A small workshop builds test models to order. Its customer, a university group, needs a one-third-scale floating launch canister for a maritime drone, with an inert dummy drone inside. The group will study how the canister floats, and how it behaves as the dummy leaves. One is needed a year.

The canister lies in a freshwater basin with its open mouth raised and its other end closed. Two people launch it, draw the dummy out by hand and change the trim ashore. It must be recoverable by line if it swamps. Attitude is read by eye or camera, without electronics.

The dummy has a 70 mm body, two wing stubs and four tail fins. Its tail needs a socket for a booster, which is supplied separately: 38 mm across for 30 mm, then 30 mm across, 60 mm deep in all. Gas leaving the tail must be turned off the axis and given room behind.

The workshop does sheet-metal and machine work. It cannot make moulds or dies for one order, and one fitter does the assembly.

| Need | Target or limit |
|---|---|
| Canister, fixed by scale | 177 mm outside, 1,167 mm long |
| Dummy | about 2 kg, at most 750 mm long; floats if lost |
| Dummy's travel | fully out of the mouth, at any roll angle |
| Slope afloat | settable from 20 to 30 degrees |
| Mouth | lower lip dry through the dummy's whole travel, in waves 50 mm from trough to crest |
| Draught | at most 0.7 m |
| Mass ready to float | at most 30 kg |
| Leakage | dry inside after one hour |
| Reading of waterline | within 10 mm, from the side and from above |
| Handling | 150 N by hand on any projecting part |
| Recovery line | 500 N |
| Dummy let go at the mouth, canister afloat | no damage |

---

**What the water allows**

The outside is fixed, so each centimetre of wet tube carries π/4 × 17.7² = 246 g. Mass and waterline are therefore one decision. The hard case is the dummy: about 2 kg moves 0.82 m toward the mouth and pushes the lip down just when it must stay dry.

I first try a closed tube with stern weight and no float. At 21.5 kg, with 0.9 litres of the rear closure flooded, it needs 911 mm of wet length and leaves 256 mm dry on the axis. At 20 degrees the lip then stands 256 sin 20° − 88.5 cos 20° = 4 mm above calm water, before the dummy has moved. A lighter tube floats higher, but the dummy's run shifts the centre of gravity by at least 2.1 × 817 / 21.5 = 80 mm, and about 10 mm is enough to take such a tube from 30 degrees to 20. So I hold the stern up with a float on an arm and keep weights inside the tube. With ten weights, 415 mm of the side stays dry and the slope is 34 degrees. The lip stands 415 sin 34° − 88.5 cos 34° = 159 mm clear.

Weights alone could set the slope, but a light stack leaves too little load on the float to give up as the dummy runs out. I never go below seven weights. The flat slopes come from raking the float aft, which keeps its head in the water while the tube lies lower.

**A thin tube, so that the mass can go into the keel**

The tube is 0.91 mm stainless 304 and weighs 4.4 kg. A 2 mm wall would add about 5 kg, and that would have to come out of the 8 kg of weights. The thin wall is stiff enough: a long tube of this section buckles at about E/(4(1−ν²)) × (t/r)³ = 59 kPa, and the stern sees about 5 kPa.

The weights are laser-cut half discs of zinc-plated steel, 160 mm across, 9.53 mm thick and 0.80 kg each. Full discs would put their mass on the axis and do nothing against roll. These have their centre 31 mm below it. They hang on two M12 studs between three phenolic guides of 168.5 mm, which keep steel off the seal bore. The stack's rear face is set by locked nuts, at 1,025 mm from the mouth for the ten-disc trim.

**A stern that opens without growing**

Weights must come out, so the stern can't be welded shut. A bolted flange with a face gasket would stand outside the 177 mm, or inside it in the weights' way. I use a turned stainless collar, welded to the tube, and an aluminium plug with one radial O-ring. The 3.53 mm cord works in a 2.9 mm gland. The plug can sit 0.2 mm off centre, so squeeze runs from about 10 to 22%. The groove lies 44 mm from the tube's edge, away from most of the weld's distortion. Six M5 screws sit outside the seal and carry the load.

Plug, studs and weights slide out as one cartridge. An M8 eye bolt, sunk in the plug's cup, is the handle ashore and takes the recovery line afloat. Full of water the canister weighs about 46 kg, or 450 N; the bolt is rated for 140 kg. A sealed vent screw beside it is opened as the stern comes up, so the water can leave by the mouth.

**Stopping the dummy**

The dummy runs on the tips of its wings, fins and two added skids. The 172 mm span leaves about 3 mm in the bore at any roll angle, so I need no rail. The tips' rear corners are ramped at 30 degrees to ride over the lip.

Let go at the mouth on the 34 degree slope, the dummy gives up 2.1 × 9.81 × 0.82 × sin 34° = 9.4 J. Friction near 0.4 leaves about 4 J. A 12 mm EPDM ring stops that in roughly 5 mm: 800 N mean and perhaps twice that at the peak. The buffer is cemented to a 12.7 mm stainless ring frame. Four lands on the frame sit in a notched ring welded in the bore, so the blow goes into that ring and not into the four screws through the wet wall. Each of those screws has an O-ring under its head.

The frame also carries the spun 128 mm deflector cone on three spacers. Gas turns outward, passes the rim and goes through two windows in the frame's upper half into the room behind. The fins' heels reach past the cone to the buffer.

**Holding the float**

The float is 346 mm long and displaces about 4.9 litres. Its rigid foam core sits in a 1.6 mm printed nylon skin with a bonded cap. Laser-cut sheet makes its fork and lugs. Screwing the bracket through the tube would add leaks, so a 30 mm band grips the stiff collar over 1.5 mm of rubber. Drawn to 1.5 kN, it should hold about 220 N m round the tube. A hand's 150 N on the float's top, 0.49 m from the axis, asks 74 N m.

The fork turns on one M6 bolt in each lug and locks on a second in a curved slot, 50 degrees to each side of square. The hand's load makes 150 × 0.366 = 55 N m at the pivot. I estimate the lock at 65 N m, a thin margin that needs a pull test. The lugs see about 105 MPa at their lock holes, half of the steel's yield.

**Making one, and changing its trim**

For one a year I choose cut, rolled, turned and printed pieces; fasteners, studs, O-rings and the eye bolt are bought. There are no cables. Two engraved tapes run along the tube, at its top and side, and a third runs up the float, all with 10 mm ticks.

The stop ring is welded in first, set from a tab on the tube's rear edge, and the collar follows from the same tab. The ring frame, with buffer and deflector, enters at the mouth, since its 174.6 mm lands can't pass the collar. Then come the weight cartridge, clamp, float and dummy. One fitter can manage this: the cartridge weighs about 10 kg with ten discs, and slides in with the tube chocked level. To change the weights, the tube lies level ashore: six screws out, plug pried free, cartridge drawn. Funnels in the frame lift the studs' ends home. The studs' holes allow frame and collar to differ by about 1.6 degrees, so the welding gauge matters.

**Check against the brief**

The lip heights below, with the dummy's heels at the mouth, are balance estimates still to be proved afloat. The model doesn't yet have the change named below, the float's wider head.

- Outside and length: met, 177 and 1,167 mm; the eye bolt stays inside the plug. The float, its clamp, the tapes and ten screw heads stand outside the scaled tube.
- Dummy: met, about 2.1 kg where about 2 kg is asked, and 665 mm against 750 mm. It displaces about 2.5 litres, so it floats.
- Travel: met, clear of the mouth after 817 mm at any roll, with a 172 mm span in a 175 mm bore.
- Slope: 20 to 35 degrees by estimate; to be tested.
- Dry lip: 55 mm is left at 30 degrees and 37 mm at 25, against a 25 mm crest. A hand that presses 6 N on the lip cuts these to 31 and 18 mm, so the dummy must be drawn out without leaning on it; motion in waves is to be tested. Missed at 20 degrees, where 20 mm is left: as drawn, that trim is for still water only. Before release the float needs a wider head, so that the stern rises less as the dummy runs out; its width has to be worked out to leave more than 25 mm at 20 degrees, and all the other trims must be worked out again with it.
- Draught: met, about 0.5 m against 0.7 m; at the 35 degree trim with eleven discs it is 1,167 sin 35° − 155 = 514 mm.
- Mass: met. I use 23 kg for handling; thirteen discs bring it to about 24 kg, under the 30 kg allowed and 12 kg for each of the two people.
- Leakage: to be tested.
- Reading: met, by 10 mm ticks along the top and one side; the nearest is at most 5 mm away, and 10 mm is allowed.
- Hand load: met by calculation in the lugs and the fins' sheet, where a push on a fin's rear tip gives 150 × 95 / (51 × 10² / 6) = 17 MPa and ABS yields near 40 MPa; the float's lock, its screw inserts in the printed skin, the clamp's grip and the dummy's cemented slots are to be tested.
- Recovery line: met for a pull along the axis, 500 N against the bolt's 1,370 N, and 83 N on each of the plug's six M5 screws. The bolt has no rating for a pull square across it, such as the 300 N that lifts a sunk model's stern: to be tested.
- Dummy let go: to be tested, since a wet bore may leave more than 4 J. It must never be dropped into an upright tube, where it would bring 17 J.
- Booster socket: met, in both bores, 38 and 30 mm across, and in depth. A cap screw's head would stand 6 mm into the bottom, so a countersunk M6 screw holds the adapter: its head, less than 4 mm high, sinks flush into the adapter's 6 mm floor and leaves the full 60 mm free. Gas path: to be tested.

Two more weaknesses aren't settled. The mouth is open and there is no reserve foam in the tube, so a swamped canister sinks. The line must be on the eye bolt in every trial, and the customer has still to say whether raising the model from the bottom will do; if not, it needs reserve foam or a larger float. With only seven discs it is tender, with an estimated metacentric height of 9 mm as the dummy leaves. That 33 degree trim must be dropped unless a roll test afloat clears it; the 20 to 30 degrees asked for don't need it.

design.py (build123d, millimetres) builds the pieces and their assembly, and ends with product, the parts list, where each made piece names the folder of its shop programs. Its other words: bodies: what moves as one, the first standing still; joins: how the copies of a body hold; joints: a tree, each at 0 in the pose drawn; holds_by: the pair that keeps a setting, or hand, or load; flexible: thin and springy; stops: copies that meet at the end of a range; order: each copy with the way it comes from, and how far; show: about six seconds of the product at work; stands: false if it is held, hung or bolted down; comes_out: pulls right out; in_place: wound, tied or threaded where it sits; yearly: how many are made in a year; spec: the ratings, loads, sizes and flows of such a product; turn: leaves its place by turning; balances: it walks, flies, swims or balances. Part 1 of 2:

FILE: design.py
"""Floating drone canister, 1:3 test model: an open tube, trimmed by weights and held up by a float, with an inert dummy in its bore."""

from math import cos, degrees, radians, sin, sqrt, tan

from build123d import *


# Canister. A station is a distance from the mouth; an angle runs round the tube from its top toward the near side.
TUBE_D = 177
WALL = 0.91  # stock sheet
LENGTH = 1167  # mouth to the plug's outer face
SLOPE = 34  # afloat, with the dummy aboard and the float plumb; the other trims run down to 20
TUBE_R = TUBE_D / 2
BORE_R = TUBE_R - WALL

# Screws. The plug's six and its vent screw are greased; the others that go into tapped metal have thread-locking compound.
M4_CLEAR, M5_CLEAR, M6_CLEAR = 4.5, 5.5, 6.6
M5, M6, M8, M12 = 5, 6, 8, 12
M5_CORE, M6_CORE, M8_CORE, M12_CORE = 4.2, 5, 6.8, 10.2
BUTTON_HEAD = {4: (7.6, 2.2, 2.5), 5: (9.5, 2.75, 3)}  # ISO 7380: across, high, key
SUNK_CONE_D, SUNK_HEAD_D, SUNK_KEY = 13.44, 12, 4  # ISO 10642 M6: its cone run out to a sharp rim, the head as made, key
LOCKNUT_FLATS, LOCKNUT_HEXAGON, LOCKNUT_H = 10, 5.2, 7  # ISO 7040 M6
NUT_FLATS, NUT_H, THIN_NUT_H = 18, 10.8, 6  # ISO 4032 and ISO 4035 M12
WASHER = {6: (12, 6.4, 1.6), 12: (24, 13, 2.5)}  # ISO 7089: across, hole, thick
BREAK = 0.5  # chamfer on turned edges
LEAD_ANGLE = 15  # of the face that squeezes the O-ring on its way in

# Tab on the tube's rear edge, opposite the seam: it lies in a pocket of the collar, and clocks the collar's key notch to the top within 0.1 degree
TAB_W, TAB_LEN, TAB_R = 10, 6, 2
POCKET_W, POCKET_LEN, POCKET_DEPTH = TAB_W + 0.2, TAB_LEN + 0.3, 1.2

# Rear collar: a long neck keeps the weld 40 from the O-ring, and its taper leads the weights up from the tube's floor
COLLAR_LEN = 70
COLLAR_SPIGOT_D, COLLAR_SPIGOT_LEN = 174.8, 5
NECK_BORE, NECK_LEN = 173.4, 28  # the taper's wide end, and its length
SEAL_BORE = 170  # H8
COLLAR_MOUTH_D, COLLAR_MOUTH_LEN = 172.2, 16  # 1 wider than the O-ring, which the plug's nose holds in its middle
COLLAR_LEAD = (COLLAR_MOUTH_D - SEAL_BORE) / 2 / tan(radians(LEAD_ANGLE))
PRY_ANGLES, PRY_W, PRY_DEPTH = (120, 300), 14, 2.5  # a screwdriver turned in each slot lifts the plug the 6 mm that free its seal
KEY_D, KEY_LEN, KEY_IN, KEY_HOLE = 6, 10, 9, 5.97  # dowel ISO 2338 in the plug: it lines up the screw holes before the seal grips
KEY_NOTCH_W, KEY_NOTCH_DEPTH, KEY_FLARE = KEY_D + 0.2, 13, 1

# Rear plug: an aluminium cup, which doesn't gall in the collar. Its hollow is open to the water; its holes, but for the vent, are blind or lie behind the seal
PLUG_FLANGE = 5
PLUG_LEN = 48  # inside the collar
PLUG_PLAY = 0.4
PLUG_D = SEAL_BORE - PLUG_PLAY
PLUG_LAND_D, PLUG_LAND_LEN = COLLAR_MOUTH_D - PLUG_PLAY, 14
PLUG_NOSE, PLUG_NOSE_ANGLE, PLUG_STEP = 4, 30, 2  # the lead-in lifts the plug into the collar as the stack slides on the tube's floor
PLUG_CUP_D, PLUG_FLOOR, PLUG_CUP_R = 156, 5, 3
PLUG_SCREWS, PLUG_SCREW_IN, PLUG_SCREW_LEN = 6, 8, 12
PLUG_SCREW_ANGLES = [30 + 360 / PLUG_SCREWS * k for k in range(PLUG_SCREWS)]
CORD, ORING_BORE = 3.53, 158.34  # O-ring ISO 3601-1 size 259, 60 Shore A and greased, stretched 4% into its groove and squeezed 10 to 22%
GROOVE_W, GROOVE_DEPTH = 4.75, 2.9
GROOVE_IN = 22  # the nose is in the seal bore before the O-ring enters the collar and passes its holes
GROOVE_D = SEAL_BORE - 2 * GROOVE_DEPTH
BOSS_D, BOSS_LEN, BOSS_ROOT, BOSS_THREAD, BOSS_DRILL = 76, 24, 3, 19, 22

# Eye bolt DIN 580 M8, on the axis, sunk in the cup: the handle that slides plug and weights out and in, ashore, with the tube lying level.
# Afloat it takes the recovery line, which lies slack in every trial and raises a swamped model stern first
EYE_SHANK, EYE_COLLAR_D, EYE_COLLAR_H, EYE_OUTER, EYE_INNER = 13, 20, 6, 36, 20
EYE_THREAD, EYE_DRILL = 15.5, 19.5

# Vent through the boss, shut by a sealing screw: opened as the stern comes up, it lets a swamped tube drain by its mouth
VENT_RISE, VENT_THREAD = 27, 12

PLUG_AT = LENGTH - PLUG_FLANGE
TUBE_LEN = PLUG_AT - COLLAR_LEN
PLUG_FACE_AT = PLUG_AT - PLUG_LEN
BOSS_AT = PLUG_FACE_AT - BOSS_LEN
PLUG_FLOOR_AT = PLUG_FACE_AT + PLUG_FLOOR

# Stabilising weight: half discs of 0.8 kg hang under the axis as a keel, on two studs that run from the plug into the ring frame.
# The stack stands well aft, so that the float still carries the stern when the dummy has run out; the flat slopes are set by the float's rake, never by fewer than 7 discs.
# The trims, with the lower lip's height above calm water and the metacentric height, both least as the dummy's heels pass the mouth:
#   discs  seat  rake | slope  dry side | lip, home  lip, least  metacentre
#     10   1025     0 |   34      415   |    159         55          27      as drawn
#      7   1065     0 |   33      468   |    179         29           9
#      8   1065     0 |   34      455   |    182         47          16
#      9   1065     0 |   35      442   |    181         63          24
#     11   1025     0 |   35      400   |    155         65          36
#     12   1000     0 |   34      375   |    138         56          40
#     13   1000    30 |   31      345   |    101         42          48
#      9   1065    35 |   30      432   |    139         55          24
#      9   1065    60 |   25      431   |     99         37          25
#      8   1065    75 |   20      449   |     74         20          18      in still water only
DISC_D, DISC_T, DISC_HOLE, DISCS = 160, 9.53, 13, 10
DISC_TOP, DISC_CORNER_R = 6, 5  # its straight edge, above the axis
STUD_DROP, STUD_PITCH = 12, 48
STUD_PLACES = [(-STUD_DROP, side * STUD_PITCH / 2) for side in (1, -1)]
STUD_LEN, STUD_IN = 280, 16
SEAT_AT = 1025  # the rear face of the stack, set by its locked rear nuts; 1065 with these run home

# Guides before, amid and behind the discs: the stack slides on them, and its steel stays off the seal bore
GUIDE_D, GUIDE_T, GUIDE_LEAD = 168.5, 6, 1.5
GUIDE_VENT_D, GUIDE_VENT_RISE = 50, 44
LAYER_T = {"guide": GUIDE_T, "disc": DISC_T}
STACK = ["guide", *["disc"] * (DISCS // 2), "guide", *["disc"] * (DISCS - DISCS // 2), "guide"]  # from the rear
STACK_FACES = [SEAT_AT - sum(LAYER_T[layer] for layer in STACK[:k + 1]) for k in range(len(STACK))]
STACK_AT = STACK_FACES[-1]

# Ring frame, held by four screws through the wall. It carries the deflector, the dummy's buffer and the studs' front ends; its solid lower half adds to the keel.
FRAME_AT = 835
FRAME_SCREW_ANGLES = [25 + 90 * k for k in range(4)]
FRAME_D, FRAME_T, FRAME_LEAD = 174.6, 12.7, 1  # over four lands, one under each screw
FRAME_RIM_D = 167.5  # between the lands it clears the seam, and lets the thin wall give
LAND_ARCS = (20, 14, 14, 14)  # degrees; the wide one is the key
WINDOW_D, WINDOW_SILL, WINDOW_R, SPOKE_W = 134, 6, 6, 16
FRAME_STUD_HOLE, FRAME_FUNNEL_D = 13.5, 30  # the funnels lift the studs into their holes, which let frame and collar differ by 1.6 degrees
FRAME_THREAD, FRAME_DRILL = 11, 14.5
FRAME_FACE_AT = FRAME_AT - FRAME_T / 2

# Stop ring, welded in the bore with its gap over the seam: its notches clock the frame, and their floors take the dummy's blow off the sealed screws
STOP_T, STOP_W, STOP_GAP, SEAM_ANGLE = 2.66, 16, 3, 180
STOP_R = BORE_R - STOP_T
STOP_RUNS = [(0, STOP_R, 360 - 2 * STOP_GAP)]
NOTCH_PLAYS, NOTCH_FLARE = (0.2, 1, 1, 1), 2  # the plays are degrees
STOP_NOTCHES = [((angle - SEAM_ANGLE) % 360, land + play) for angle, land, play in zip(FRAME_SCREW_ANGLES, LAND_ARCS, NOTCH_PLAYS)]

# Buffer under the dummy's heels, 60 Shore A: it stops a slide from the mouth (4 J) in about 5 mm, with under 2 kN
BUFFER_D, BUFFER_BORE, BUFFER_T = 167, 138, 12
BUFFER_AT = FRAME_FACE_AT - BUFFER_T

# Sealing screws: the head seats on the wall, and squeezes the O-ring in its groove by 18 to 25%
FRAME_SCREW_LEN, PAN_D, PAN_H, PAN_KEY = 10, 10, 3.5, 3
SEAL_RING_BORE, SEAL_RING_CORD, SEAL_GROOVE_D, SEAL_GROOVE_DEPTH = 6, 1, 8.2, 0.75

# Exhaust deflector: a cone that turns the gas outward and lets it past its rim
DEFLECTOR_D, DEFLECTOR_T, DEFLECTOR_H = 128, 1.52, 27
CONE_ANGLE, CONE_TIP_R, CONE_BEND_R, CONE_ROOT_R, CONE_HOLE = 40, 9, 8, 12, 6
SPACERS, SPACER_CIRCLE, SPACER_D, SPACER_LEN = 3, 111, 12, 10
DEFLECTOR_SCREW_LEN = 20
CONE_FLANK = (DEFLECTOR_H - (CONE_BEND_R + CONE_ROOT_R) * (1 - cos(radians(CONE_ANGLE)))) / sin(radians(CONE_ANGLE))
CONE_RIM = DEFLECTOR_D / 2 - CONE_TIP_R - (CONE_BEND_R + CONE_ROOT_R) * sin(radians(CONE_ANGLE)) - CONE_FLANK * cos(radians(CONE_ANGLE))
DEFLECTOR_RUNS = [(CONE_TIP_R - CONE_HOLE / 2, CONE_BEND_R, CONE_ANGLE), (CONE_FLANK, CONE_ROOT_R, -CONE_ANGLE), (CONE_RIM, 0, 0)]
SPACER_AT = FRAME_FACE_AT - SPACER_LEN
RIM_AT = SPACER_AT - DEFLECTOR_T

# Band clamp, with its slit on the far side; drawn to 1.5 kN, it holds about 220 N m round the tube
BAND_AT, BAND_W, BAND_T, BAND_SLIT_ANGLE = 1131, 30, 6.35, 270
LINER_T, LINER_SQUEEZE = 1.5, 0.2
BAND_R = TUBE_R + LINER_T - LINER_SQUEEZE
BAND_OUTER_R = BAND_R + BAND_T
BAND_GAP, LINER_GAP, EAR_ANGLE = 3, 4, 7  # degrees to each side of the slit
BAND_RUNS = [(0, BAND_R, 360 - 2 * BAND_GAP)]
LINER_RUNS = [(0, TUBE_R, 360 - 2 * LINER_GAP)]
EAR_W, EAR_RISE, EAR_TOP = 12.7, 8, 7  # square bar; from its foot to the bolt, and on to its top
EAR_X = BAND_OUTER_R * cos(radians(EAR_ANGLE)) + EAR_RISE
EAR_Y = BAND_OUTER_R * sin(radians(EAR_ANGLE))
CLAMP_BOLT_LEN = 45

# Float bracket: a fork turns on two lugs, and a bolt in a curved slot of each cheek locks it, to about 65 N m in all.
# Raked aft, the float lets the tube lie flatter with its head still in the water
SWING = 50  # to each side of square to the tube
RAKES = [SLOPE - SWING, SLOPE + SWING]  # aft of the drawn setting
PIVOT_RISE = 32  # above the band, so that the cheeks pass the lugs' welds
PIVOT_R = BAND_OUTER_R + PIVOT_RISE
LOCK_R = 22  # from the pivot down to the lock bolts
SLOT_ANGLE = SWING - degrees((M6_CLEAR - M6) / 2 / LOCK_R)
FORK_T, FORK_W, FORK_LEN, FORK_BEND_R = 3.04, 60, 64, 4
CHEEK_H, CHEEK_DROP = 52, FORK_LEN / 2  # the drop is its half round under the pivot
FORK_BEND = FORK_BEND_R + FORK_T
FORK_RUNS = [(CHEEK_H - FORK_BEND, FORK_BEND, -90), (FORK_W - 2 * FORK_BEND, FORK_BEND, -90), (CHEEK_H - FORK_BEND, 0, 0)]
LUG_T, LUG_R, LUG_FOOT = 3.04, 10, 6
LUG_Y = FORK_W / 2 - FORK_T - LUG_T  # its inner face
LUG_H = PIVOT_R - sqrt(BAND_OUTER_R**2 - LUG_Y**2)
CROSS_BOLT_LEN = 16
FORK_SCREWS, FORK_SCREW_PITCH, FORK_SCREW_LEN = 4, (42, 28), 10
INSERT_KNURL_D, INSERT_HOLE, INSERT_LEN, INSERT_HOLE_DEPTH = 6.3, 5.6, 8.1, 9.5  # M4 heat-set insert: its knurl melts 0.35 a side into the hole

# Float, measured upward from its pivot
HEAD_D, STEM_D, STEM_LEN = 190, 120, 176
FLOAT_FOOT, FOOT_R = CHEEK_H - CHEEK_DROP, 25
NECK_R, NECK_ANGLE, BOWL_R = 25, 42, 45
LAP, BRIM_R, BRIM_ANGLE = 7, 16, 45
LAND, COVE_R, DOME_ANGLE = 2, 12, 25
SKIN, SKIN_FLOOR, GLUE_LINE = 1.6, 12, 0.2
FLANK = ((HEAD_D - STEM_D) / 2 - (NECK_R + BOWL_R) * (1 - cos(radians(NECK_ANGLE)))) / sin(radians(NECK_ANGLE))
DOME_EDGE = (HEAD_D / 2 - BRIM_R * (1 - cos(radians(BRIM_ANGLE))) - COVE_R * (cos(radians(DOME_ANGLE)) - cos(radians(BRIM_ANGLE)))
             - LAND * (sin(radians(BRIM_ANGLE)) + sin(radians(DOME_ANGLE))))
DOME_R = DOME_EDGE / cos(radians(DOME_ANGLE))
SKIN_RUNS = [(STEM_D / 2 - FOOT_R, FOOT_R, 90), (STEM_LEN, NECK_R, -NECK_ANGLE), (FLANK, BOWL_R, NECK_ANGLE)]
CAP_RUNS = [(LAP, BRIM_R, BRIM_ANGLE), (LAND, COVE_R, DOME_ANGLE - BRIM_ANGLE), (LAND, DOME_R, 90 - DOME_ANGLE)]
SEAM_AT = FLOAT_FOOT + FOOT_R + STEM_LEN + (NECK_R + BOWL_R) * sin(radians(NECK_ANGLE)) + FLANK * cos(radians(NECK_ANGLE))
LIP_R = HEAD_D / 2 - SKIN - GLUE_LINE
CORE_R = LIP_R - SKIN - GLUE_LINE

# Measuring tapes: two read the tube's dry length from the mouth, one reads the float's draught
TAPE_W, TAPE_T = 20, 0.6
TAPE_AT, TAPE_END, TAPE_ANGLES = 15, 1005, (0, 90)
TAPE_LEN = TAPE_END - TAPE_AT
TAPE_FLAT, TAPE_MARGIN_R = 12, 15  # the engraved middle stays flat, and the margins curve down onto the tube
TAPE_MARGIN_TURN = degrees((TAPE_W - TAPE_FLAT) / (2 * TAPE_MARGIN_R + TAPE_T))
TICK_PITCH, FIELD = 10, 100  # a long tick ends each field
TICK_W, TICK_DEPTH, TICK_SHORT, TICK_LONG = 0.8, 0.15, 6, 11
FLOAT_TAPE_ANGLE, FLOAT_TAPE_ON_DOME = 265, 14  # about the float's axis, and up its dome
FLOAT_TAPE_RUNS = [*SKIN_RUNS[1:], *CAP_RUNS[:2], (LAND, DOME_R, FLOAT_TAPE_ON_DOME), (LAND, 0, 0)]

# Dummy drone: inert, 2 kg, and hollow so that it floats
BODY_D, BODY_LEN, BODY_BORE, BODY_BORE_LEN = 70, 480, 48, 380
NOSE_SEAT_D, NOSE_SEAT_LEN = 50, 26
TAIL_D, TAIL_LEN = 56, 40
NOSE_LEN, NOSE_TIP_R, NOSE_SPIGOT = 130, 8, 25
SPAN = 172
VANE_T, VANE_CORNER_R, TENON_H = 10, 3, 5.5
VANE_H = (SPAN - BODY_D) / 2
SLOT_W, SLOT_DEPTH = VANE_T + 0.4, 6
RAMP_ANGLE, VANE_RAMP, FIN_RAMP = 30, 15, 6  # each tip's rear corner is ramped this deep, to ride over the mouth's lip
WING_AT, WING_ROOT, WING_SWEEP, WING_TENON = 110, 140, 40, 100
SKID_AT, SKID_ROOT, SKID_SWEEP, SKID_TENON = 70, 100, 40, 60
FIN_AT, FIN_ROOT, FIN_SWEEP, FIN_LEN, FIN_HEEL, FIN_TENON = 340, 100, 60, 195, 17, 86
WING_ANGLES, SKID_ANGLES, FIN_ANGLES = (90, 270), (180, 0), (0, 90, 180, 270)
ADAPTER_D, ADAPTER_IN, ADAPTER_FLANGE, ADAPTER_FLOOR = 46, 60, 6, 6
ADAPTER_BORES = ((38, 30), (30, ADAPTER_IN + ADAPTER_FLANGE - ADAPTER_FLOOR))  # across, deep
ADAPTER_SCREW_LEN, ADAPTER_THREAD, ADAPTER_DRILL = 20, 17, 21
NOSE_PLAY, ADAPTER_PLAY = 0.1, 0.3  # of their spigots; the nose is cemented
DUMMY_AT = BUFFER_AT - FIN_AT - FIN_LEN

LOW = (Align.CENTER, Align.CENTER, Align.MIN)
HIGH = (Align.CENTER, Align.CENTER, Align.MAX)


def run_line(start, heading, runs, inset=0):
    """A chain of tangent lines and arcs, `inset` to its left. A run is a straight, a radius and a turn to the left."""
    way = Vector(1, 0).rotate(Axis.Z, heading)
    point = Vector(start) + way.rotate(Axis.Z, 90) * inset
    with BuildLine() as chain:
        for straight, radius, turn in runs:
            if straight:
                point = Line(point, point + way * straight) @ 1
            if turn:
                point = JernArc(point, way, radius - (inset if turn > 0 else -inset), turn) @ 1
                way = way.rotate(Axis.Z, turn)
    return chain.wire()


def strip(plane, start, heading, runs, inset):
    """The section of a sheet that lies between a chain and its inset."""
    one, other = run_line(start, heading, runs), run_line(start, heading, runs, inset)
    with BuildSketch(plane) as section:
        with BuildLine():
            add([one, other])
            Line(one @ 0, other @ 0)
            Line(one @ 1, other @ 1)
        make_face()
    return section.sketch


def radial(station, angle, radius):
    """A place on a cylinder about z, with its own z pointing outward."""
    return Rot(0, 0, angle) * Pos(radius, 0, station) * Rot(0, 90, 0)


def ticks(length, start=0):
    """Where each tick lies on a tape that begins at the reading `start`, and how long it is."""
    readings = range(0, int(start + length), TICK_PITCH)
    return [(at - start, TICK_SHORT if at % FIELD else TICK_LONG) for at in readings if at > start]


def make_tube():
    """Rolled from sheet; the seam is butt welded along the underside and dressed flush, and the mouth is deburred."""
    with BuildPart() as tube:
        with BuildSketch() as wall:
            Circle(TUBE_R)
            Circle(BORE_R, mode=Mode.SUBTRACT)
        extrude(amount=TUBE_LEN)
        with BuildSketch(Plane.XY.offset(TUBE_LEN)):
            add(wall.sketch)
            Rectangle(TUBE_D, TAB_W, align=(Align.MIN, Align.CENTER), mode=Mode.INTERSECT)
        extrude(amount=TAB_LEN)
        fillet(tube.edges().filter_by(Axis.X).group_by(Axis.Z)[-1], TAB_R)
        with Locations(*[radial(FRAME_AT, angle, TUBE_R) for angle in FRAME_SCREW_ANGLES]):
            Hole(M5_CLEAR / 2, 2 * WALL)
    return tube.part


def notch(width, depth, flare):
    """A notch with a flared mouth, from y = 0 to y = depth."""
    half = width / 2
    with BuildSketch() as opening:
        Polygon((half + flare, 0), (half, flare), (half, depth), (-half, depth), (-half, flare), (-half - flare, 0), align=None)
    return opening.sketch


def collar_outside():
    spigot = COLLAR_SPIGOT_D / 2
    return [(spigot - BREAK / 2, -COLLAR_SPIGOT_LEN), (spigot, BREAK - COLLAR_SPIGOT_LEN), (spigot, 0), (TUBE_R, 0), (TUBE_R, COLLAR_LEN - BREAK), (TUBE_R - BREAK, COLLAR_LEN)]


def collar_inside():
    mouth, step = COLLAR_MOUTH_D / 2, COLLAR_LEN - COLLAR_MOUTH_LEN
    return [(mouth + BREAK, COLLAR_LEN), (mouth, COLLAR_LEN - BREAK), (mouth, step), (SEAL_BORE / 2, step - COLLAR_LEAD),
            (SEAL_BORE / 2, NECK_LEN - COLLAR_SPIGOT_LEN), (NECK_BORE / 2, -COLLAR_SPIGOT_LEN)]


def make_collar():
    key_notch = Plane((0, 0, COLLAR_LEN), x_dir=(0, -1, 0), z_dir=(1, 0, 0)) * notch(KEY_NOTCH_W, KEY_NOTCH_DEPTH, KEY_FLARE)
    with BuildPart() as collar:
        with BuildSketch(Plane.XZ):
            Polygon(*collar_outside(), *collar_inside(), align=None)
        revolve(axis=Axis.Z)
        with Locations(*[radial(COLLAR_LEN - PLUG_SCREW_IN, angle, TUBE_R) for angle in PLUG_SCREW_ANGLES]):
            Hole(M5_CLEAR / 2, TUBE_R - SEAL_BORE / 2)
        with Locations(*[radial(COLLAR_LEN, angle, TUBE_R) for angle in PRY_ANGLES]):
            Box(2 * PRY_DEPTH, PRY_W, 2 * (TUBE_R - SEAL_BORE / 2), mode=Mode.SUBTRACT)
        extrude(key_notch, amount=TUBE_D, dir=(1, 0, 0), mode=Mode.SUBTRACT)
        with BuildSketch(Plane.YZ.offset(TUBE_R)):
            with Locations((0, POCKET_LEN)):
                RectangleRounded(POCKET_W, POCKET_LEN + 2 * COLLAR_SPIGOT_LEN, TAB_R, align=(Align.CENTER, Align.MAX))
        extrude(amount=-POCKET_DEPTH, mode=Mode.SUBTRACT)
    return collar.part


def plug_outside():
    tip, boss, lead = BOSS_AT - PLUG_AT, BOSS_D / 2, PLUG_NOSE * tan(radians(PLUG_NOSE_ANGLE))
    return [(boss - BREAK, tip), (boss, tip + BREAK), (boss, -PLUG_LEN - BOSS_ROOT), (boss + BOSS_ROOT, -PLUG_LEN),
            (PLUG_D / 2 - lead, -PLUG_LEN), (PLUG_D / 2, PLUG_NOSE - PLUG_LEN), (PLUG_D / 2, -PLUG_LAND_LEN - PLUG_STEP), (PLUG_LAND_D / 2, -PLUG_LAND_LEN),
            (PLUG_LAND_D / 2, 0), (TUBE_R, 0), (TUBE_R, PLUG_FLANGE - 2 * BREAK), (TUBE_R - 2 * BREAK, PLUG_FLANGE)]


def make_plug():
    tip, floor, rim = BOSS_AT - PLUG_AT, PLUG_FLOOR - PLUG_LEN, TUBE_R - PLUG_CUP_D / 2
    with BuildPart() as plug:
        with BuildSketch(Plane.XZ) as section:
            Polygon((0, tip), *plug_outside(), (PLUG_CUP_D / 2 + BREAK, PLUG_FLANGE), (PLUG_CUP_D / 2, PLUG_FLANGE - BREAK), (PLUG_CUP_D / 2, floor), (0, floor), align=None)
            fillet(section.vertices().sort_by_distance((PLUG_CUP_D / 2, floor))[0], PLUG_CUP_R)
            with Locations((GROOVE_D / 2, GROOVE_IN - PLUG_LEN)):
                Rectangle(GROOVE_DEPTH, GROOVE_W, align=(Align.MIN, Align.MIN), mode=Mode.SUBTRACT)
        revolve(axis=Axis.Z)
        with Locations(*[(x, y, tip) for x, y in STUD_PLACES]):
            Cylinder(M12 / 2, BOSS_THREAD, align=LOW, mode=Mode.SUBTRACT)
            Cylinder(M12_CORE / 2, BOSS_DRILL, align=LOW, mode=Mode.SUBTRACT)
        with Locations((0, 0, floor)):
            Cylinder(M8 / 2, EYE_THREAD, align=HIGH, mode=Mode.SUBTRACT)
            Cylinder(M8_CORE / 2, EYE_DRILL, align=HIGH, mode=Mode.SUBTRACT)
        with Locations((VENT_RISE, 0, floor)):
            Cylinder(M5 / 2, VENT_THREAD, align=HIGH, mode=Mode.SUBTRACT)
            Hole(M5_CORE / 2)
        with Locations(*[radial(-PLUG_SCREW_IN, angle, TUBE_R) for angle in PLUG_SCREW_ANGLES]):
            Hole(M5 / 2, rim + 1)
        with Locations(radial(-KEY_IN, 0, TUBE_R)):
            Hole(KEY_HOLE / 2, rim + 1)
    return plug.part


def sleeve(outside, bore, length, edge=0):
    with BuildPart() as ring:
        with BuildSketch():
            Circle(outside / 2)
            Circle(bore / 2, mode=Mode.SUBTRACT)
        extrude(amount=length)
        if edge:
            chamfer(ring.edges().filter_by(GeomType.CIRCLE).group_by(SortBy.RADIUS)[-1], edge)
    return ring.part


def make_weight_disc():
    with BuildPart() as disc:
        with BuildSketch() as outline:
            Circle(DISC_D / 2)
            with Locations((DISC_TOP, 0)):
                Rectangle(DISC_D, DISC_D, align=(Align.MIN, Align.CENTER), mode=Mode.SUBTRACT)
            fillet(outline.vertices().group_by(Axis.X)[-1], DISC_CORNER_R)
            with Locations(*STUD_PLACES):
                Circle(DISC_HOLE / 2, mode=Mode.SUBTRACT)
        extrude(amount=DISC_T)
    return disc.part


def make_weight_guide():
    with BuildPart() as guide:
        Cylinder(GUIDE_D / 2, GUIDE_T, align=LOW)
        chamfer(guide.edges().filter_by(GeomType.CIRCLE), GUIDE_LEAD)
        with Locations(*STUD_PLACES):
            Hole(DISC_HOLE / 2)
        with Locations((GUIDE_VENT_RISE, 0)):
            Hole(GUIDE_VENT_D / 2)
    return guide.part


def frame_outline(over_lands):
    """The frame's rim with its four lands, and the two windows that let the gas through its upper half."""
    with BuildSketch() as windows:
        Circle(WINDOW_D / 2)
        with Locations((WINDOW_SILL, 0)):
            Rectangle(FRAME_D, FRAME_D, align=(Align.MIN, Align.CENTER), mode=Mode.INTERSECT)
        Rectangle(FRAME_D, SPOKE_W, mode=Mode.SUBTRACT)
        fillet(windows.vertices(), WINDOW_R)
    with BuildSketch() as outline:
        for angle, arc in zip(FRAME_SCREW_ANGLES, LAND_ARCS):
            Polygon((0, 0), *[Vector(FRAME_D, 0).rotate(Axis.Z, angle + side * arc / 2) for side in (-1, 1)], align=None)
        Circle(over_lands / 2, mode=Mode.INTERSECT)
        Circle(FRAME_RIM_D / 2)
        add(windows.sketch, mode=Mode.SUBTRACT)
    return outline.sketch


def make_ring_frame():
    outline = frame_outline(FRAME_D + 2 * FRAME_LEAD)
    with BuildPart() as frame:
        Cylinder(FRAME_D / 2, FRAME_T)
        chamfer(frame.edges().filter_by(GeomType.CIRCLE).sort_by(Axis.Z)[-1], FRAME_LEAD)
        extrude(outline, amount=FRAME_T, both=True, mode=Mode.INTERSECT)
        with Locations(*[(x, y, FRAME_T / 2) for x, y in STUD_PLACES]):
            CounterSinkHole(FRAME_STUD_HOLE / 2, FRAME_FUNNEL_D / 2, counter_sink_angle=90)
        with PolarLocations(SPACER_CIRCLE / 2, SPACERS):
            Hole(M5 / 2)
        with Locations(*[radial(0, angle, FRAME_D / 2) for angle in FRAME_SCREW_ANGLES]):
            Cylinder(M5 / 2, FRAME_THREAD, align=HIGH, mode=Mode.SUBTRACT)
            Cylinder(M5_CORE / 2, FRAME_DRILL, align=HIGH, mode=Mode.SUBTRACT)
    return frame.part


def make_stop_ring():
    """Its gap lies at x, and its front edge level with the frame's screws."""
    section = strip(Plane.XY, Vector(STOP_R, 0).rotate(Axis.Z, STOP_GAP), 90 + STOP_GAP, STOP_RUNS, -STOP_T)
    notches = [[Plane.YZ.rotated((0, 0, angle)).offset(out) * notch(2 * out * tan(radians(arc / 2)), FRAME_T / 2, NOTCH_FLARE) for out in (STOP_R - STOP_T, TUBE_R)]
               for angle, arc in STOP_NOTCHES]
    with BuildPart() as ring:
        extrude(section, amount=STOP_W, dir=(0, 0, 1))
        for openings in notches:
            loft(openings, ruled=True, mode=Mode.SUBTRACT)
    return ring.part


def make_buffer():
    return sleeve(BUFFER_D, BUFFER_BORE, BUFFER_T)


def make_deflector():
    section = strip(Plane.XZ, (CONE_HOLE / 2, 0), 0, DEFLECTOR_RUNS, -DEFLECTOR_T)
    with BuildPart() as deflector:
        revolve(section, axis=Axis.Z)
        with PolarLocations(SPACER_CIRCLE / 2, SPACERS):
            Hole(M5_CLEAR / 2)
    return deflector.part


def make_spacer():
    return sleeve(SPACER_D, M5_CLEAR, SPACER_LEN, BREAK)


def split_ring(radius, gap, runs, thickness):
    section = strip(Plane.XY, Vector(radius, 0).rotate(Axis.Z, gap), 90 + gap, runs, -thickness)
    with BuildPart() as ring:
        extrude(section, amount=BAND_W / 2, both=True)
    return ring.part


def make_band():
    return split_ring(BAND_R, BAND_GAP, BAND_RUNS, BAND_T)


def make_liner():
    return split_ring(TUBE_R, LINER_GAP, LINER_RUNS, LINER_T)


def make_ear():
    """Its foot is mitred to stand on the band, and the bolt passes along x."""
    mitre = EAR_W / 2 * tan(radians(EAR_ANGLE))
    with BuildPart() as ear:
        with BuildSketch(Plane.XZ):
            Polygon((-EAR_W / 2, mitre - EAR_RISE), (EAR_W / 2, -mitre - EAR_RISE), (EAR_W / 2, EAR_TOP), (-EAR_W / 2, EAR_TOP), align=None)
        extrude(amount=EAR_W / 2, both=True)
        with Locations(Rot(0, 90, 0)):
            Hole(M6_CLEAR / 2)
    return ear.part


def make_lug():
    """It stands square on the band, with its lock hole under the pivot."""
    with BuildPart() as lug:
        with BuildSketch():
            Polygon((-LUG_FOOT / 2, -LUG_H), (LUG_FOOT / 2, -LUG_H), (0, 0), align=None)
            offset(amount=LUG_R)
            with Locations((0, -LUG_H)):
                Rectangle(FORK_LEN, LUG_H, align=(Align.CENTER, Align.MAX), mode=Mode.SUBTRACT)
            with Locations((0, 0), (0, -LOCK_R)):
                Circle(M6_CLEAR / 2, mode=Mode.SUBTRACT)
        extrude(amount=LUG_T)
    return lug.part


def fork_places():
    return GridLocations(*FORK_SCREW_PITCH, 2, 2)


def fork_cheek():
    """The fork seen from the side, about its pivot. The slot's ends stop the float's swing."""
    half = FORK_LEN / 2
    with BuildSketch() as cheek:
        with BuildLine():
            Polyline((half, 0), (half, FLOAT_FOOT), (-half, FLOAT_FOOT), (-half, 0))
            CenterArc((0, 0), CHEEK_DROP, 180, 180)
        make_face()
        Circle(M6_CLEAR / 2, mode=Mode.SUBTRACT)
        with BuildLine(mode=Mode.PRIVATE) as path:
            CenterArc((0, 0), LOCK_R, 270 - SLOT_ANGLE, 2 * SLOT_ANGLE)
        SlotArc(path.edge(), M6_CLEAR, mode=Mode.SUBTRACT)
    return cheek.sketch


def make_fork():
    section, cheek = strip(Plane.YZ, (-FORK_W / 2, -CHEEK_DROP), 90, FORK_RUNS, -FORK_T), Plane.XZ * fork_cheek()
    with BuildPart() as fork:
        extrude(section, amount=FORK_LEN, both=True)
        extrude(cheek, amount=FORK_W, both=True, mode=Mode.INTERSECT)
        with Locations((0, 0, FLOAT_FOOT)), fork_places():
            Hole(M4_CLEAR / 2, 2 * FORK_T)
    return fork.part


def float_section(inset, radius=HEAD_D, bottom=0, top=SEAM_AT + HEAD_D):
    """Half the float's section, `inset` under its surface, out to `radius`, between two heights."""
    side = run_line((0, FLOAT_FOOT), 0, SKIN_RUNS + CAP_RUNS, inset)
    with BuildSketch(Plane.XZ) as section:
        with BuildLine():
            add(side)
            Line(side @ 1, side @ 0)
        make_face()
        with Locations((-radius, bottom)):
            Rectangle(2 * radius, top - bottom, align=(Align.MIN, Align.MIN), mode=Mode.INTERSECT)
    return section.sketch


def make_float_skin():
    outside = float_section(0, top=SEAM_AT)
    room = float_section(SKIN, radius=LIP_R - SKIN, bottom=FLOAT_FOOT + SKIN_FLOOR)
    with BuildPart() as skin:
        revolve(outside, axis=Axis.Z)
        with Locations((0, 0, SEAM_AT)):
            Cylinder(LIP_R, LAP - BREAK, align=LOW)
        chamfer(skin.edges().sort_by(Axis.Z)[-1], BREAK)
        revolve(room, axis=Axis.Z, mode=Mode.SUBTRACT)
        with Locations((0, 0, FLOAT_FOOT)), fork_places():
            Cylinder(INSERT_HOLE / 2, INSERT_HOLE_DEPTH, align=LOW, mode=Mode.SUBTRACT)
    return skin.part


def make_float_cap():
    section = strip(Plane.XZ, (HEAD_D / 2, SEAM_AT), 90, CAP_RUNS, SKIN)
    with BuildPart() as cap:
        revolve(section, axis=Axis.Z)
    return cap.part


def core_section():
    return float_section(SKIN + GLUE_LINE, radius=CORE_R, bottom=FLOAT_FOOT + SKIN_FLOOR)


def make_float_core():
    section = core_section()
    with BuildPart() as core:
        revolve(section, axis=Axis.Z)
    return core.part


def make_tube_tape():
    edge = Vector(TUBE_R - TAPE_MARGIN_R, -TAPE_FLAT / 2) + Vector(TAPE_MARGIN_R, 0).rotate(Axis.Z, -TAPE_MARGIN_TURN)
    runs = [(straight, TAPE_MARGIN_R, TAPE_MARGIN_TURN) for straight in (0, TAPE_FLAT)]
    section = strip(Plane.XY, edge, 90 - TAPE_MARGIN_TURN, runs, -TAPE_T)
    with BuildPart() as tape:
        extrude(section, amount=TAPE_LEN, dir=(0, 0, 1))
        for length in (TICK_SHORT, TICK_LONG):
            with Locations(*[(TUBE_R + TAPE_T, 0, at) for at, size in ticks(TAPE_LEN, TAPE_AT) if size == length]):
                Box(2 * TICK_DEPTH, length, TICK_W, mode=Mode.SUBTRACT)
    return tape.part


def make_float_tape():
    # flat across its width; pressed on, it takes the float's roundness
    start = (STEM_D / 2, FLOAT_FOOT + FOOT_R)
    section = strip(Plane.XZ, start, 90, FLOAT_TAPE_RUNS, -TAPE_T)
    middle = Plane.XZ * run_line(start, 90, FLOAT_TAPE_RUNS, -TAPE_T / 2)
    with BuildPart() as tape:
        extrude(section, amount=TAPE_W / 2, both=True)
        for at, size in ticks(middle.length):
            along = middle % (at / middle.length)
            with Locations(Plane(middle @ (at / middle.length), x_dir=along, z_dir=along.rotate(Axis.Y, 90)).offset(TAPE_T / 2)):
                Box(TICK_W, size, 2 * TICK_DEPTH, mode=Mode.SUBTRACT)
    return tape.part


def body_slots():
    """Each vane's slot: its angle, the station of its middle, and the length of its tenon."""
    return [*[(angle, WING_AT + WING_ROOT / 2, WING_TENON) for angle in WING_ANGLES], *[(angle, SKID_AT + SKID_ROOT / 2, SKID_TENON) for angle in SKID_ANGLES],
            *[(angle, FIN_AT + FIN_ROOT / 2, FIN_TENON) for angle in FIN_ANGLES]]


def make_dummy_body():
    seat = BODY_LEN - ADAPTER_IN
    with BuildPart() as body:
        with BuildSketch(Plane.XZ):
            Polygon((0, BODY_BORE_LEN), (BODY_BORE / 2, BODY_BORE_LEN), (BODY_BORE / 2, NOSE_SEAT_LEN), (NOSE_SEAT_D / 2, NOSE_SEAT_LEN), (NOSE_SEAT_D / 2, 0),
                    (BODY_D / 2, 0), (BODY_D / 2, BODY_LEN - TAIL_LEN), (TAIL_D / 2, BODY_LEN), (ADAPTER_D / 2, BODY_LEN), (ADAPTER_D / 2, seat), (0, seat), align=None)
        revolve(axis=Axis.Z)
        chamfer([rims.sort_by(SortBy.RADIUS)[0] for rims in (body.edges().filter_by(GeomType.CIRCLE).group_by(Axis.Z)[end] for end in (0, -1))], BREAK)
        with Locations((0, 0, seat)):
            Cylinder(M6 / 2, ADAPTER_THREAD, align=HIGH, mode=Mode.SUBTRACT)
            Cylinder(M6_CORE / 2, ADAPTER_DRILL, align=HIGH, mode=Mode.SUBTRACT)
        for angle, station, tenon in body_slots():
            with BuildSketch(Plane(radial(station, angle, BODY_D / 2))):
                SlotCenterToCenter(tenon, SLOT_W)
            extrude(amount=-SLOT_DEPTH, mode=Mode.SUBTRACT)
    return body.part


def nose_runs():
    """A round tip that runs into a tangent ogive."""
    long, wide = NOSE_LEN - NOSE_TIP_R, BODY_D / 2 - NOSE_TIP_R
    between = (long**2 + wide**2) / (2 * wide)
    turn = Vector(between - wide, long).get_angle(Vector(1, 0))
    return [(0, NOSE_TIP_R, 90 - turn), (0, between + NOSE_TIP_R, turn)]


def make_dummy_nose():
    ogive = run_line((0, -NOSE_LEN), 0, nose_runs())
    spigot = (NOSE_SEAT_D - NOSE_PLAY) / 2
    with BuildPart() as nose:
        with BuildSketch(Plane.XZ):
            with BuildLine():
                add(ogive)
                Polyline(ogive @ 1, (spigot, 0), (spigot, NOSE_SPIGOT), (0, NOSE_SPIGOT), ogive @ 0)
            make_face()
        revolve(axis=Axis.Z)
        chamfer(nose.edges().sort_by(Axis.Z)[-1], 2 * BREAK)
    return nose.part


def vane(root, corners, tenon):
    """A flat plate that stands on its root, x aft and y outward, with a tenon under the root's middle."""
    with BuildPart() as plate:
        with BuildSketch() as outline:
            Polygon((root, 0), *corners, (0, 0), align=None)
            fillet([v for v in outline.vertices() if v.Y > 0], VANE_CORNER_R)
            with Locations((root / 2, 0)):
                Rectangle(tenon, TENON_H, align=(Align.CENTER, Align.MAX))
        extrude(amount=VANE_T)
    return plate.part


def ramp(end, depth):
    """The two corners of the ramp at a tip's rear end."""
    return [(end, VANE_H - depth), (end - depth / tan(radians(RAMP_ANGLE)), VANE_H)]


def make_stub_wing():
    return vane(WING_ROOT, [*ramp(WING_ROOT, VANE_RAMP), (WING_SWEEP, VANE_H)], WING_TENON)


def make_keel_skid():
    return vane(SKID_ROOT, [*ramp(SKID_ROOT, VANE_RAMP), (SKID_SWEEP, VANE_H)], SKID_TENON)


def make_tail_fin():
    return vane(FIN_ROOT, [(FIN_LEN, VANE_H - FIN_HEEL), *ramp(FIN_LEN, FIN_RAMP), (FIN_SWEEP, VANE_H)], FIN_TENON)


def adapter_outside():
    spigot = (ADAPTER_D - ADAPTER_PLAY) / 2
    return [(spigot - 2 * BREAK, -ADAPTER_IN), (spigot, 2 * BREAK - ADAPTER_IN), (spigot, 0), (TAIL_D / 2, 0), (TAIL_D / 2, ADAPTER_FLANGE - BREAK), (TAIL_D / 2 - BREAK, ADAPTER_FLANGE)]


def make_adapter():
    with BuildPart() as adapter:
        with BuildSketch(Plane.XZ):
            Polygon((0, -ADAPTER_IN), *adapter_outside(), (0, ADAPTER_FLANGE), align=None)
        revolve(axis=Axis.Z)
        with Locations((0, 0, ADAPTER_FLANGE)):
            for across, deep in ADAPTER_BORES:
                Hole(across / 2, deep)
        with Locations((0, 0, ADAPTER_FLOOR - ADAPTER_IN)):
            CounterSinkHole(M6_CLEAR / 2, SUNK_CONE_D / 2, counter_sink_angle=90)
        chamfer(adapter.edges().filter_by(GeomType.CIRCLE).group_by(Axis.Z)[-1].sort_by(SortBy.RADIUS)[0], BREAK)
    return adapter.part


def make_button_screw(d, length):
    across, high, key = BUTTON_HEAD[d]
    with BuildPart() as screw:
        with BuildSketch(Plane.XZ):
            with BuildLine():
                Polyline((0.2 * across, high), (0, high), (0, -length), (0.38 * d, -length), (d / 2, 0.12 * d - length), (d / 2, 0), (across / 2, 0), (across / 2, 0.15 * high))
                RadiusArc((across / 2, 0.15 * high), (0.2 * across, high), -across / 2)
            make_face()
        revolve(axis=Axis.Z)
        with BuildSketch(Plane.XY.offset(high)):
            RegularPolygon(key / 2, 6, major_radius=False)
        extrude(amount=-0.55 * high, mode=Mode.SUBTRACT)
    return screw.part


def make_sealing_screw():
    with BuildPart() as screw:
        Cylinder(PAN_D / 2, PAN_H, align=LOW)
        fillet(screw.edges().filter_by(GeomType.CIRCLE).sort_by(Axis.Z)[-1], PAN_H / 2)
        with BuildSketch():
            Circle(SEAL_GROOVE_D / 2)
            Circle(M5 / 2, mode=Mode.SUBTRACT)
        extrude(amount=SEAL_GROOVE_DEPTH, mode=Mode.SUBTRACT)
        Cylinder(M5 / 2, FRAME_SCREW_LEN, align=HIGH)
        chamfer(screw.edges().filter_by(GeomType.CIRCLE).sort_by(Axis.Z)[0], 0.6)
        with BuildSketch(Plane.XY.offset(PAN_H)):
            RegularPolygon(PAN_KEY / 2, 6, major_radius=False)
        extrude(amount=-PAN_H / 2, mode=Mode.SUBTRACT)
    return screw.part


def make_cap_screw(length):
    """ISO 4762 M6."""
    with BuildPart() as screw:
        Cylinder(5, M6, align=LOW)
        Cylinder(M6 / 2, length, align=HIGH)
        rims = screw.edges().filter_by(GeomType.CIRCLE).sort_by(Axis.Z)
        chamfer([rims[0], rims[-1]], 0.6)
        with BuildSketch(Plane.XY.offset(M6)):
            RegularPolygon(2.5, 6, major_radius=False)
        extrude(amount=-3.3, mode=Mode.SUBTRACT)
    return screw.part


def make_sunk_screw(length):
    """ISO 10642 M6, flush at z = 0; its length takes in the head."""
    shaft, rim, cone = M6 / 2, SUNK_HEAD_D / 2, SUNK_CONE_D / 2
    with BuildPart() as screw:
        with BuildSketch(Plane.XZ):
            Polygon((0, -length), (shaft - 0.6, -length), (shaft, 0.6 - length), (shaft, shaft - cone), (rim, rim - cone), (rim, 0), (0, 0), align=None)
        revolve(axis=Axis.Z)
        with BuildSketch():
            RegularPolygon(SUNK_KEY / 2, 6, major_radius=False)
        extrude(amount=-2.5, mode=Mode.SUBTRACT)
    return screw.part


def make_eye_bolt():
    wire = (EYE_OUTER - EYE_INNER) / 2
    with BuildPart() as bolt:
        Cylinder(M8 / 2, EYE_SHANK, align=HIGH)
        chamfer(bolt.faces().sort_by(Axis.Z)[0].edges(), 0.75)
        Cylinder(EYE_COLLAR_D / 2, 0.45 * EYE_COLLAR_H, align=LOW)
        with Locations((0, 0, 0.45 * EYE_COLLAR_H)):
            Cone(0.49 * EYE_COLLAR_D, 0.28 * wire, 0.55 * EYE_COLLAR_H, align=LOW)
        with Locations(Location((0, 0, EYE_OUTER / 2), (90, 0, 0))):
            Torus((EYE_OUTER - wire) / 2, wire / 2)
    return bolt.part


def make_locknut():
    with BuildPart() as nut:
        with BuildSketch():
            RegularPolygon(LOCKNUT_FLATS / 2, 6, major_radius=False)
        extrude(amount=LOCKNUT_HEXAGON)
        with Locations((0, 0, LOCKNUT_HEXAGON)):
            Cone(0.47 * LOCKNUT_FLATS, 0.4 * LOCKNUT_FLATS, LOCKNUT_H - LOCKNUT_HEXAGON, align=LOW)
        Hole(M6 / 2)
    return nut.part


def make_stud_nut(height):
    with BuildPart() as nut:
        with BuildSketch():
            RegularPolygon(NUT_FLATS / 2, 6, major_radius=False)
            Circle(M12 / 2, mode=Mode.SUBTRACT)
        extrude(amount=height)
    return nut.part


def make_stud():
    with BuildPart() as stud:
        Cylinder(M12 / 2, STUD_LEN, align=HIGH)
        chamfer(stud.edges().filter_by(GeomType.CIRCLE), 0.6)
    return stud.part


def make_washer(d):
    return sleeve(*WASHER[d])


def make_o_ring(seat, cord):
    with BuildPart() as ring:
        Torus((seat + cord) / 2, cord / 2)
    return ring.part


def make_key_pin():
    with BuildPart() as pin:
        Cylinder(KEY_D / 2, KEY_LEN, align=LOW)
        chamfer(pin.edges().filter_by(GeomType.CIRCLE), 0.6)
    return pin.part


def make_insert():
    # its body between the knurls, whose teeth lie in the melted wall
    with BuildPart() as insert:
        Cylinder(INSERT_HOLE / 2, INSERT_LEN, align=HIGH)
        Hole(2)
    return insert.part


# Places: the canister's z runs from the mouth to the rear and its x to the top of the tube; the float stands plumb on its pivot.
AFT = Vector(cos(radians(SLOPE)), 0, -sin(radians(SLOPE)))
TOP = Vector(sin(radians(SLOPE)), 0, cos(radians(SLOPE)))
MOUTH = Vector(-LENGTH / 2 * AFT.X, 0, TUBE_R * TOP.Z - (LENGTH - 2 * BREAK) * AFT.Z)
CANISTER = Location(Plane(MOUTH, x_dir=TOP, z_dir=AFT))
PIVOT = MOUTH + AFT * BAND_AT + TOP * PIVOT_R
FLOAT = Pos(PIVOT)
HINGE = Location(Plane(PIVOT, x_dir=AFT, z_dir=(0, -1, 0)))
CLAMP = CANISTER * Pos(0, 0, BAND_AT) * Rot(0, 0, BAND_SLIT_ANGLE)
EARS = CLAMP * Pos(EAR_X, 0, 0) * Rot(90, 0, 0)
DUMMY = CANISTER * Pos(0, 0, DUMMY_AT)
FLIP = Rot(180, 0, 0)
SPACER_PLACES = [CANISTER * Rot(0, 0, 360 / SPACERS * k) * Pos(SPACER_CIRCLE / 2, 0, 0) for k in range(SPACERS)]
FORK_PLACES = [FLOAT * Pos(0, 0, FLOAT_FOOT) * place for place in fork_places()]
CROSS_PLACES = [HINGE * Pos(0, -drop, 0) * Rot(side, 0, 0) for drop in (0, LOCK_R) for side in (0, 180)]  # z points outward through a cheek


def vane_place(station, angle):
    """A vane stands lengthwise on the dummy's body."""
    return DUMMY * Rot(0, 0, angle) * Location(Plane((BODY_D / 2, -VANE_T / 2, station), x_dir=(0, 0, 1), z_dir=(0, 1, 0)))


def on_studs(*stations):
    return [CANISTER * Pos(x, y, station) for station in stations for x, y in STUD_PLACES]

if __name__ == "__main__":
    tube_tape, disc, spacer, lug, wing, fin = make_tube_tape(), make_weight_disc(), make_spacer(), make_lug(), make_stub_wing(), make_tail_fin()
    plug_screw, deflector_screw, fork_screw = make_button_screw(5, PLUG_SCREW_LEN), make_button_screw(5, DEFLECTOR_SCREW_LEN), make_button_screw(4, FORK_SCREW_LEN)
    sealing_screw, screw_seal, insert, ear = make_sealing_screw(), make_o_ring(SEAL_RING_BORE, SEAL_RING_CORD), make_insert(), make_ear()
    cross_bolt, washer, locknut, thin_nut = make_cap_screw(CROSS_BOLT_LEN), make_washer(M6), make_locknut(), make_stud_nut(THIN_NUT_H)
    stud, stud_washer, stud_nut, guide, skid = make_stud(), make_washer(M12), make_stud_nut(NUT_H), make_weight_guide(), make_keel_skid()
    assembly = Compound(children=[
        CANISTER * make_tube(),  # Tube-1
        CANISTER * Pos(0, 0, FRAME_AT) * Rot(0, 0, SEAM_ANGLE) * make_stop_ring(),  # Stop ring-1
        *[CANISTER * Pos(0, 0, TAPE_AT) * Rot(0, 0, angle) * tube_tape for angle in TAPE_ANGLES],  # Tube tape
        CANISTER * Pos(0, 0, TUBE_LEN) * make_collar(),  # Collar-1
        CANISTER * Pos(0, 0, PLUG_AT) * make_plug(),  # Plug-1
        CANISTER * Pos(0, 0, PLUG_FACE_AT + GROOVE_IN + GROOVE_W / 2) * make_o_ring(GROOVE_D, CORD),  # O-ring-1
        CANISTER * Pos(0, 0, PLUG_FLOOR_AT) * make_eye_bolt(),  # Eye bolt-1
        CANISTER * Pos(VENT_RISE, 0, PLUG_FLOOR_AT + SEAL_GROOVE_DEPTH / 2) * screw_seal,  # Vent seal-1
        CANISTER * Pos(VENT_RISE, 0, PLUG_FLOOR_AT) * sealing_screw,  # Vent screw-1
        *[CANISTER * radial(PLUG_AT - PLUG_SCREW_IN, angle, TUBE_R) * plug_screw for angle in PLUG_SCREW_ANGLES],  # Plug screw
        CANISTER * radial(PLUG_AT - KEY_IN, 0, TUBE_R - KEY_LEN) * make_key_pin(),  # Key pin-1
        *[place * stud for place in on_studs(BOSS_AT + STUD_IN)],  # Weight stud
        *[place * thin_nut for place in on_studs(BOSS_AT - THIN_NUT_H, SEAT_AT + WASHER[M12][2] + NUT_H)],  # Stud locknut
        *[place * stud_nut for place in on_studs(SEAT_AT + WASHER[M12][2], STACK_AT - WASHER[M12][2] - NUT_H)],  # Stud nut
        *[place * stud_washer for place in on_studs(SEAT_AT, STACK_AT - WASHER[M12][2])],  # Stud washer
        *[CANISTER * Pos(0, 0, station) * guide for layer, station in zip(STACK, STACK_FACES) if layer == "guide"],  # Weight guide
        *[CANISTER * Pos(0, 0, station) * disc for layer, station in zip(STACK, STACK_FACES) if layer == "disc"],  # Weight disc
        CANISTER * Pos(0, 0, FRAME_AT) * make_ring_frame(),  # Ring frame-1
        CANISTER * Pos(0, 0, BUFFER_AT) * make_buffer(),  # Buffer-1
        *[CANISTER * radial(FRAME_AT, angle, TUBE_R + SEAL_GROOVE_DEPTH / 2) * screw_seal for angle in FRAME_SCREW_ANGLES],  # Screw seal
        *[CANISTER * radial(FRAME_AT, angle, TUBE_R) * sealing_screw for angle in FRAME_SCREW_ANGLES],  # Frame screw
        *[place * Pos(0, 0, SPACER_AT) * spacer for place in SPACER_PLACES],  # Spacer
        CANISTER * Pos(0, 0, SPACER_AT - DEFLECTOR_H) * make_deflector(),  # Deflector-1
        *[place * Pos(0, 0, RIM_AT) * FLIP * deflector_screw for place in SPACER_PLACES],  # Deflector screw
        CLAMP * make_band(),  # Band-1
        CLAMP * make_liner(),  # Liner-1
        *[CLAMP * Location(Plane((EAR_X, side * EAR_Y, 0), x_dir=(0, side, 0), z_dir=(1, 0, 0))) * ear for side in (1, -1)],  # Ear
        *[HINGE * Pos(0, 0, side) * lug for side in (LUG_Y, -LUG_Y - LUG_T)],  # Lug
        EARS * Pos(0, 0, EAR_Y + EAR_W / 2) * make_cap_screw(CLAMP_BOLT_LEN),  # Clamp bolt-1
        EARS * FLIP * Pos(0, 0, EAR_Y + EAR_W / 2) * locknut,  # Clamp nut-1
        *[place * Pos(0, 0, FORK_W / 2) * washer for place in CROSS_PLACES],  # Cross washer
        *[place * Pos(0, 0, FORK_W / 2 + WASHER[M6][2]) * cross_bolt for place in CROSS_PLACES],  # Cross bolt
        *[place * Pos(0, 0, LUG_Y) * FLIP * locknut for place in CROSS_PLACES],  # Cross nut
        FLOAT * make_fork(),  # Fork-1
        *[place * FLIP * insert for place in FORK_PLACES],  # Insert
        *[place * FLIP * Pos(0, 0, FORK_T) * fork_screw for place in FORK_PLACES],  # Fork screw
        FLOAT * make_float_skin(),  # Float skin-1
        FLOAT * make_float_core(),  # Float core-1
        FLOAT * make_float_cap(),  # Float cap-1
        FLOAT * Rot(0, 0, FLOAT_TAPE_ANGLE) * make_float_tape(),  # Float tape-1
        DUMMY * make_dummy_body(),  # Dummy body-1
        DUMMY * make_dummy_nose(),  # Dummy nose-1
        *[vane_place(WING_AT, angle) * wing for angle in WING_ANGLES],  # Stub wing
        *[vane_place(SKID_AT, angle) * skid for angle in SKID_ANGLES],  # Keel skid
        *[vane_place(FIN_AT, angle) * fin for angle in FIN_ANGLES],  # Tail fin
        DUMMY * Pos(0, 0, BODY_LEN) * make_adapter(),  # Adapter-1
        DUMMY * Pos(0, 0, BODY_LEN - ADAPTER_IN + ADAPTER_FLOOR) * make_sunk_screw(ADAPTER_SCREW_LEN),  # Adapter screw-1
    ])


def copies(name, count):
    return [f"{name}-{k + 1}" for k in range(count)]


def outward(angle):
    return list(TOP.rotate(Axis((0, 0, 0), AFT), angle))


def put(names, way, travel):
    return {"put": names if isinstance(names, list) else [names], "from": list(way), "travel": travel}


def put_round(name, angles, travel):
    return [put(copy, outward(angle), travel) for copy, angle in zip(copies(name, len(angles)), angles)]


def put_across(name, side, travel):
    return [put(copy, Plane(place).z_dir * side, travel) for copy, place in zip(copies(name, len(CROSS_PLACES)), CROSS_PLACES)]


def put_pair(name, pair, travel):
    """The first or second pair of a piece on the two studs."""
    return put(copies(name, 2 * pair)[-2:], -AFT, travel)


def stainless(folder, **more):
    return {"folder": folder, "material": "stainless steel 304", "finish": "stainless steel", **more}


def a2(name, **more):
    return {"bought": name, "material": "stainless steel 304", "finish": "stainless steel", **more}


def o_ring(bore, cord):
    return {"bought": f"ORING {bore}x{cord}", "material": "rubber FKM", "finish": "black rubber"}


def shank(d, pitch, length):
    return [{"male": True, "d": d, "pitch": pitch, "from": [0, 0, 0], "to": [0, 0, -length]}]


UP, DOWN, NEAR, ASTERN = (0, 0, 1), (0, 0, -1), (0, -1, 0), (1, 0, 0)
DUMMY_PLASTIC = {"material": "ABS", "finish": "light grey plastic"}
SEALING_SCREW = a2(f"sealing screw M5x{FRAME_SCREW_LEN}, pan head with hexagon socket and O-ring groove, stainless A2", grams=3.2, threads=shank(M5, 0.8, FRAME_SCREW_LEN))
VANES = [*copies("Stub wing", len(WING_ANGLES)), *copies("Keel skid", len(SKID_ANGLES)), *copies("Tail fin", len(FIN_ANGLES))]
LAYERS = [f"Weight {layer}-{STACK[:k + 1].count(layer)}" for k, layer in enumerate(STACK)]
PLUG_THREADS = [
    *[{"male": False, "d": M12, "pitch": 1.75, "from": [x, y, BOSS_AT - PLUG_AT], "to": [x, y, BOSS_AT + BOSS_THREAD - PLUG_AT]} for x, y in STUD_PLACES],
    {"male": False, "d": M8, "pitch": 1.25, "from": [0, 0, PLUG_FLOOR - PLUG_LEN], "to": [0, 0, PLUG_FLOOR - PLUG_LEN - EYE_THREAD]},
    {"male": False, "d": M5, "pitch": 0.8, "from": [VENT_RISE, 0, PLUG_FLOOR - PLUG_LEN], "to": [VENT_RISE, 0, PLUG_FLOOR - PLUG_LEN - VENT_THREAD]},
    *[{"male": False, "d": M5, "pitch": 0.8, "from": list(radial(-PLUG_SCREW_IN, angle, PLUG_LAND_D / 2).position), "to": list(radial(-PLUG_SCREW_IN, angle, PLUG_CUP_D / 2).position)}
      for angle in PLUG_SCREW_ANGLES]]
EXIT = FRAME_AT + 35  # the dummy's heels are clear of the mouth

product = {
    "name": "Floating drone canister, 1:3 test model",
    "yearly": 1,
    "pieces": {
        "Tube": stainless("tube"),
        "Tube tape": {"folder": "tube_tape", "material": "PET", "finish": "white plastic", "flexible": True},
        "Stop ring": stainless("stop_ring"),
        "Collar": stainless("collar"),
        "Plug": {"folder": "plug", "material": "aluminium 6061-T6", "finish": "aluminium", "threads": PLUG_THREADS},  # clear anodised
        "Key pin": a2(f"ISO2338 {KEY_D}x{KEY_LEN}"),
        "O-ring": o_ring(ORING_BORE, CORD),
        "Eye bolt": a2("eye bolt DIN580 M8, 140 kg, stainless A2", grams=47, threads=shank(M8, 1.25, EYE_SHANK)),
        "Vent seal": o_ring(SEAL_RING_BORE, SEAL_RING_CORD),
        "Vent screw": SEALING_SCREW,
        "Plug screw": a2(f"ISO7380 M5x{PLUG_SCREW_LEN}"),
        "Weight stud": a2(f"ROD M12x{STUD_LEN}"),
        "Weight guide": {"folder": "weight_guide", "material": "phenolic laminate", "finish": "#7a4a26 plastic"},
        "Weight disc": {"folder": "weight_disc", "material": "mild steel S235", "finish": "zinc steel"},
        "Stud washer": a2("ISO7089 M12"),
        "Stud nut": a2("ISO4032 M12"),
        "Stud locknut": a2("ISO4035 M12"),
        "Ring frame": stainless("ring_frame"),
        "Buffer": {"folder": "buffer", "material": "rubber EPDM", "finish": "black rubber"},
        "Screw seal": o_ring(SEAL_RING_BORE, SEAL_RING_CORD),
        "Frame screw": SEALING_SCREW,
        "Spacer": stainless("spacer"),
        "Deflector": stainless("deflector"),
        "Deflector screw": a2(f"ISO7380 M5x{DEFLECTOR_SCREW_LEN}"),
        "Band": stainless("band"),
        "Liner": {"folder": "liner", "material": "rubber EPDM", "finish": "black rubber"},
        "Ear": stainless("ear"),
        "Lug": stainless("lug"),
        "Clamp bolt": a2(f"ISO4762 M6x{CLAMP_BOLT_LEN}"),
        "Clamp nut": a2("ISO7040 M6"),
        "Cross washer": a2("ISO7089 M6"),
        "Cross bolt": a2(f"ISO4762 M6x{CROSS_BOLT_LEN}"),
        "Cross nut": a2("ISO7040 M6"),
        "Fork": stainless("fork"),
        "Insert": {"bought": f"heat-set insert M4x{INSERT_LEN}, brass, {INSERT_KNURL_D} over the knurl, for a {INSERT_HOLE} hole", "material": "brass C360", "finish": "brass", "grams": 1.1,
                   "threads": [{"male": False, "d": 4, "pitch": 0.7, "from": [0, 0, 0], "to": [0, 0, -INSERT_LEN]}]},
        "Fork screw": a2(f"ISO7380 M4x{FORK_SCREW_LEN}"),
        "Float skin": {"folder": "float_skin", "material": "PA12", "finish": "white paint"},
        "Float core": {"folder": "float_core", "material": "foam", "finish": "light blue foam"},  # a light, rigid closed-cell foam of 40 kg/m3
        "Float cap": {"folder": "float_cap", "material": "PA12", "finish": "white paint"},
        "Float tape": {"folder": "float_tape", "material": "PET", "finish": "#e6bd1e plastic", "flexible": True},
        "Dummy body": {"folder": "dummy_body", **DUMMY_PLASTIC},
        "Dummy nose": {"folder": "dummy_nose", **DUMMY_PLASTIC},
        "Stub wing": {"folder": "stub_wing", **DUMMY_PLASTIC},
        "Keel skid": {"folder": "keel_skid", **DUMMY_PLASTIC},
        "Tail fin": {"folder": "tail_fin", **DUMMY_PLASTIC},
        "Adapter": {"folder": "adapter", "material": "aluminium 6061-T6", "finish": "aluminium"},  # clear anodised
        "Adapter screw": a2(f"countersunk screw ISO10642 M6x{ADAPTER_SCREW_LEN}, hexagon socket, stainless A2", grams=5,
                            threads=[{"male": True, "d": M6, "pitch": 1, "from": [0, 0, (M6 - SUNK_CONE_D) / 2], "to": [0, 0, -ADAPTER_SCREW_LEN]}]),
    },
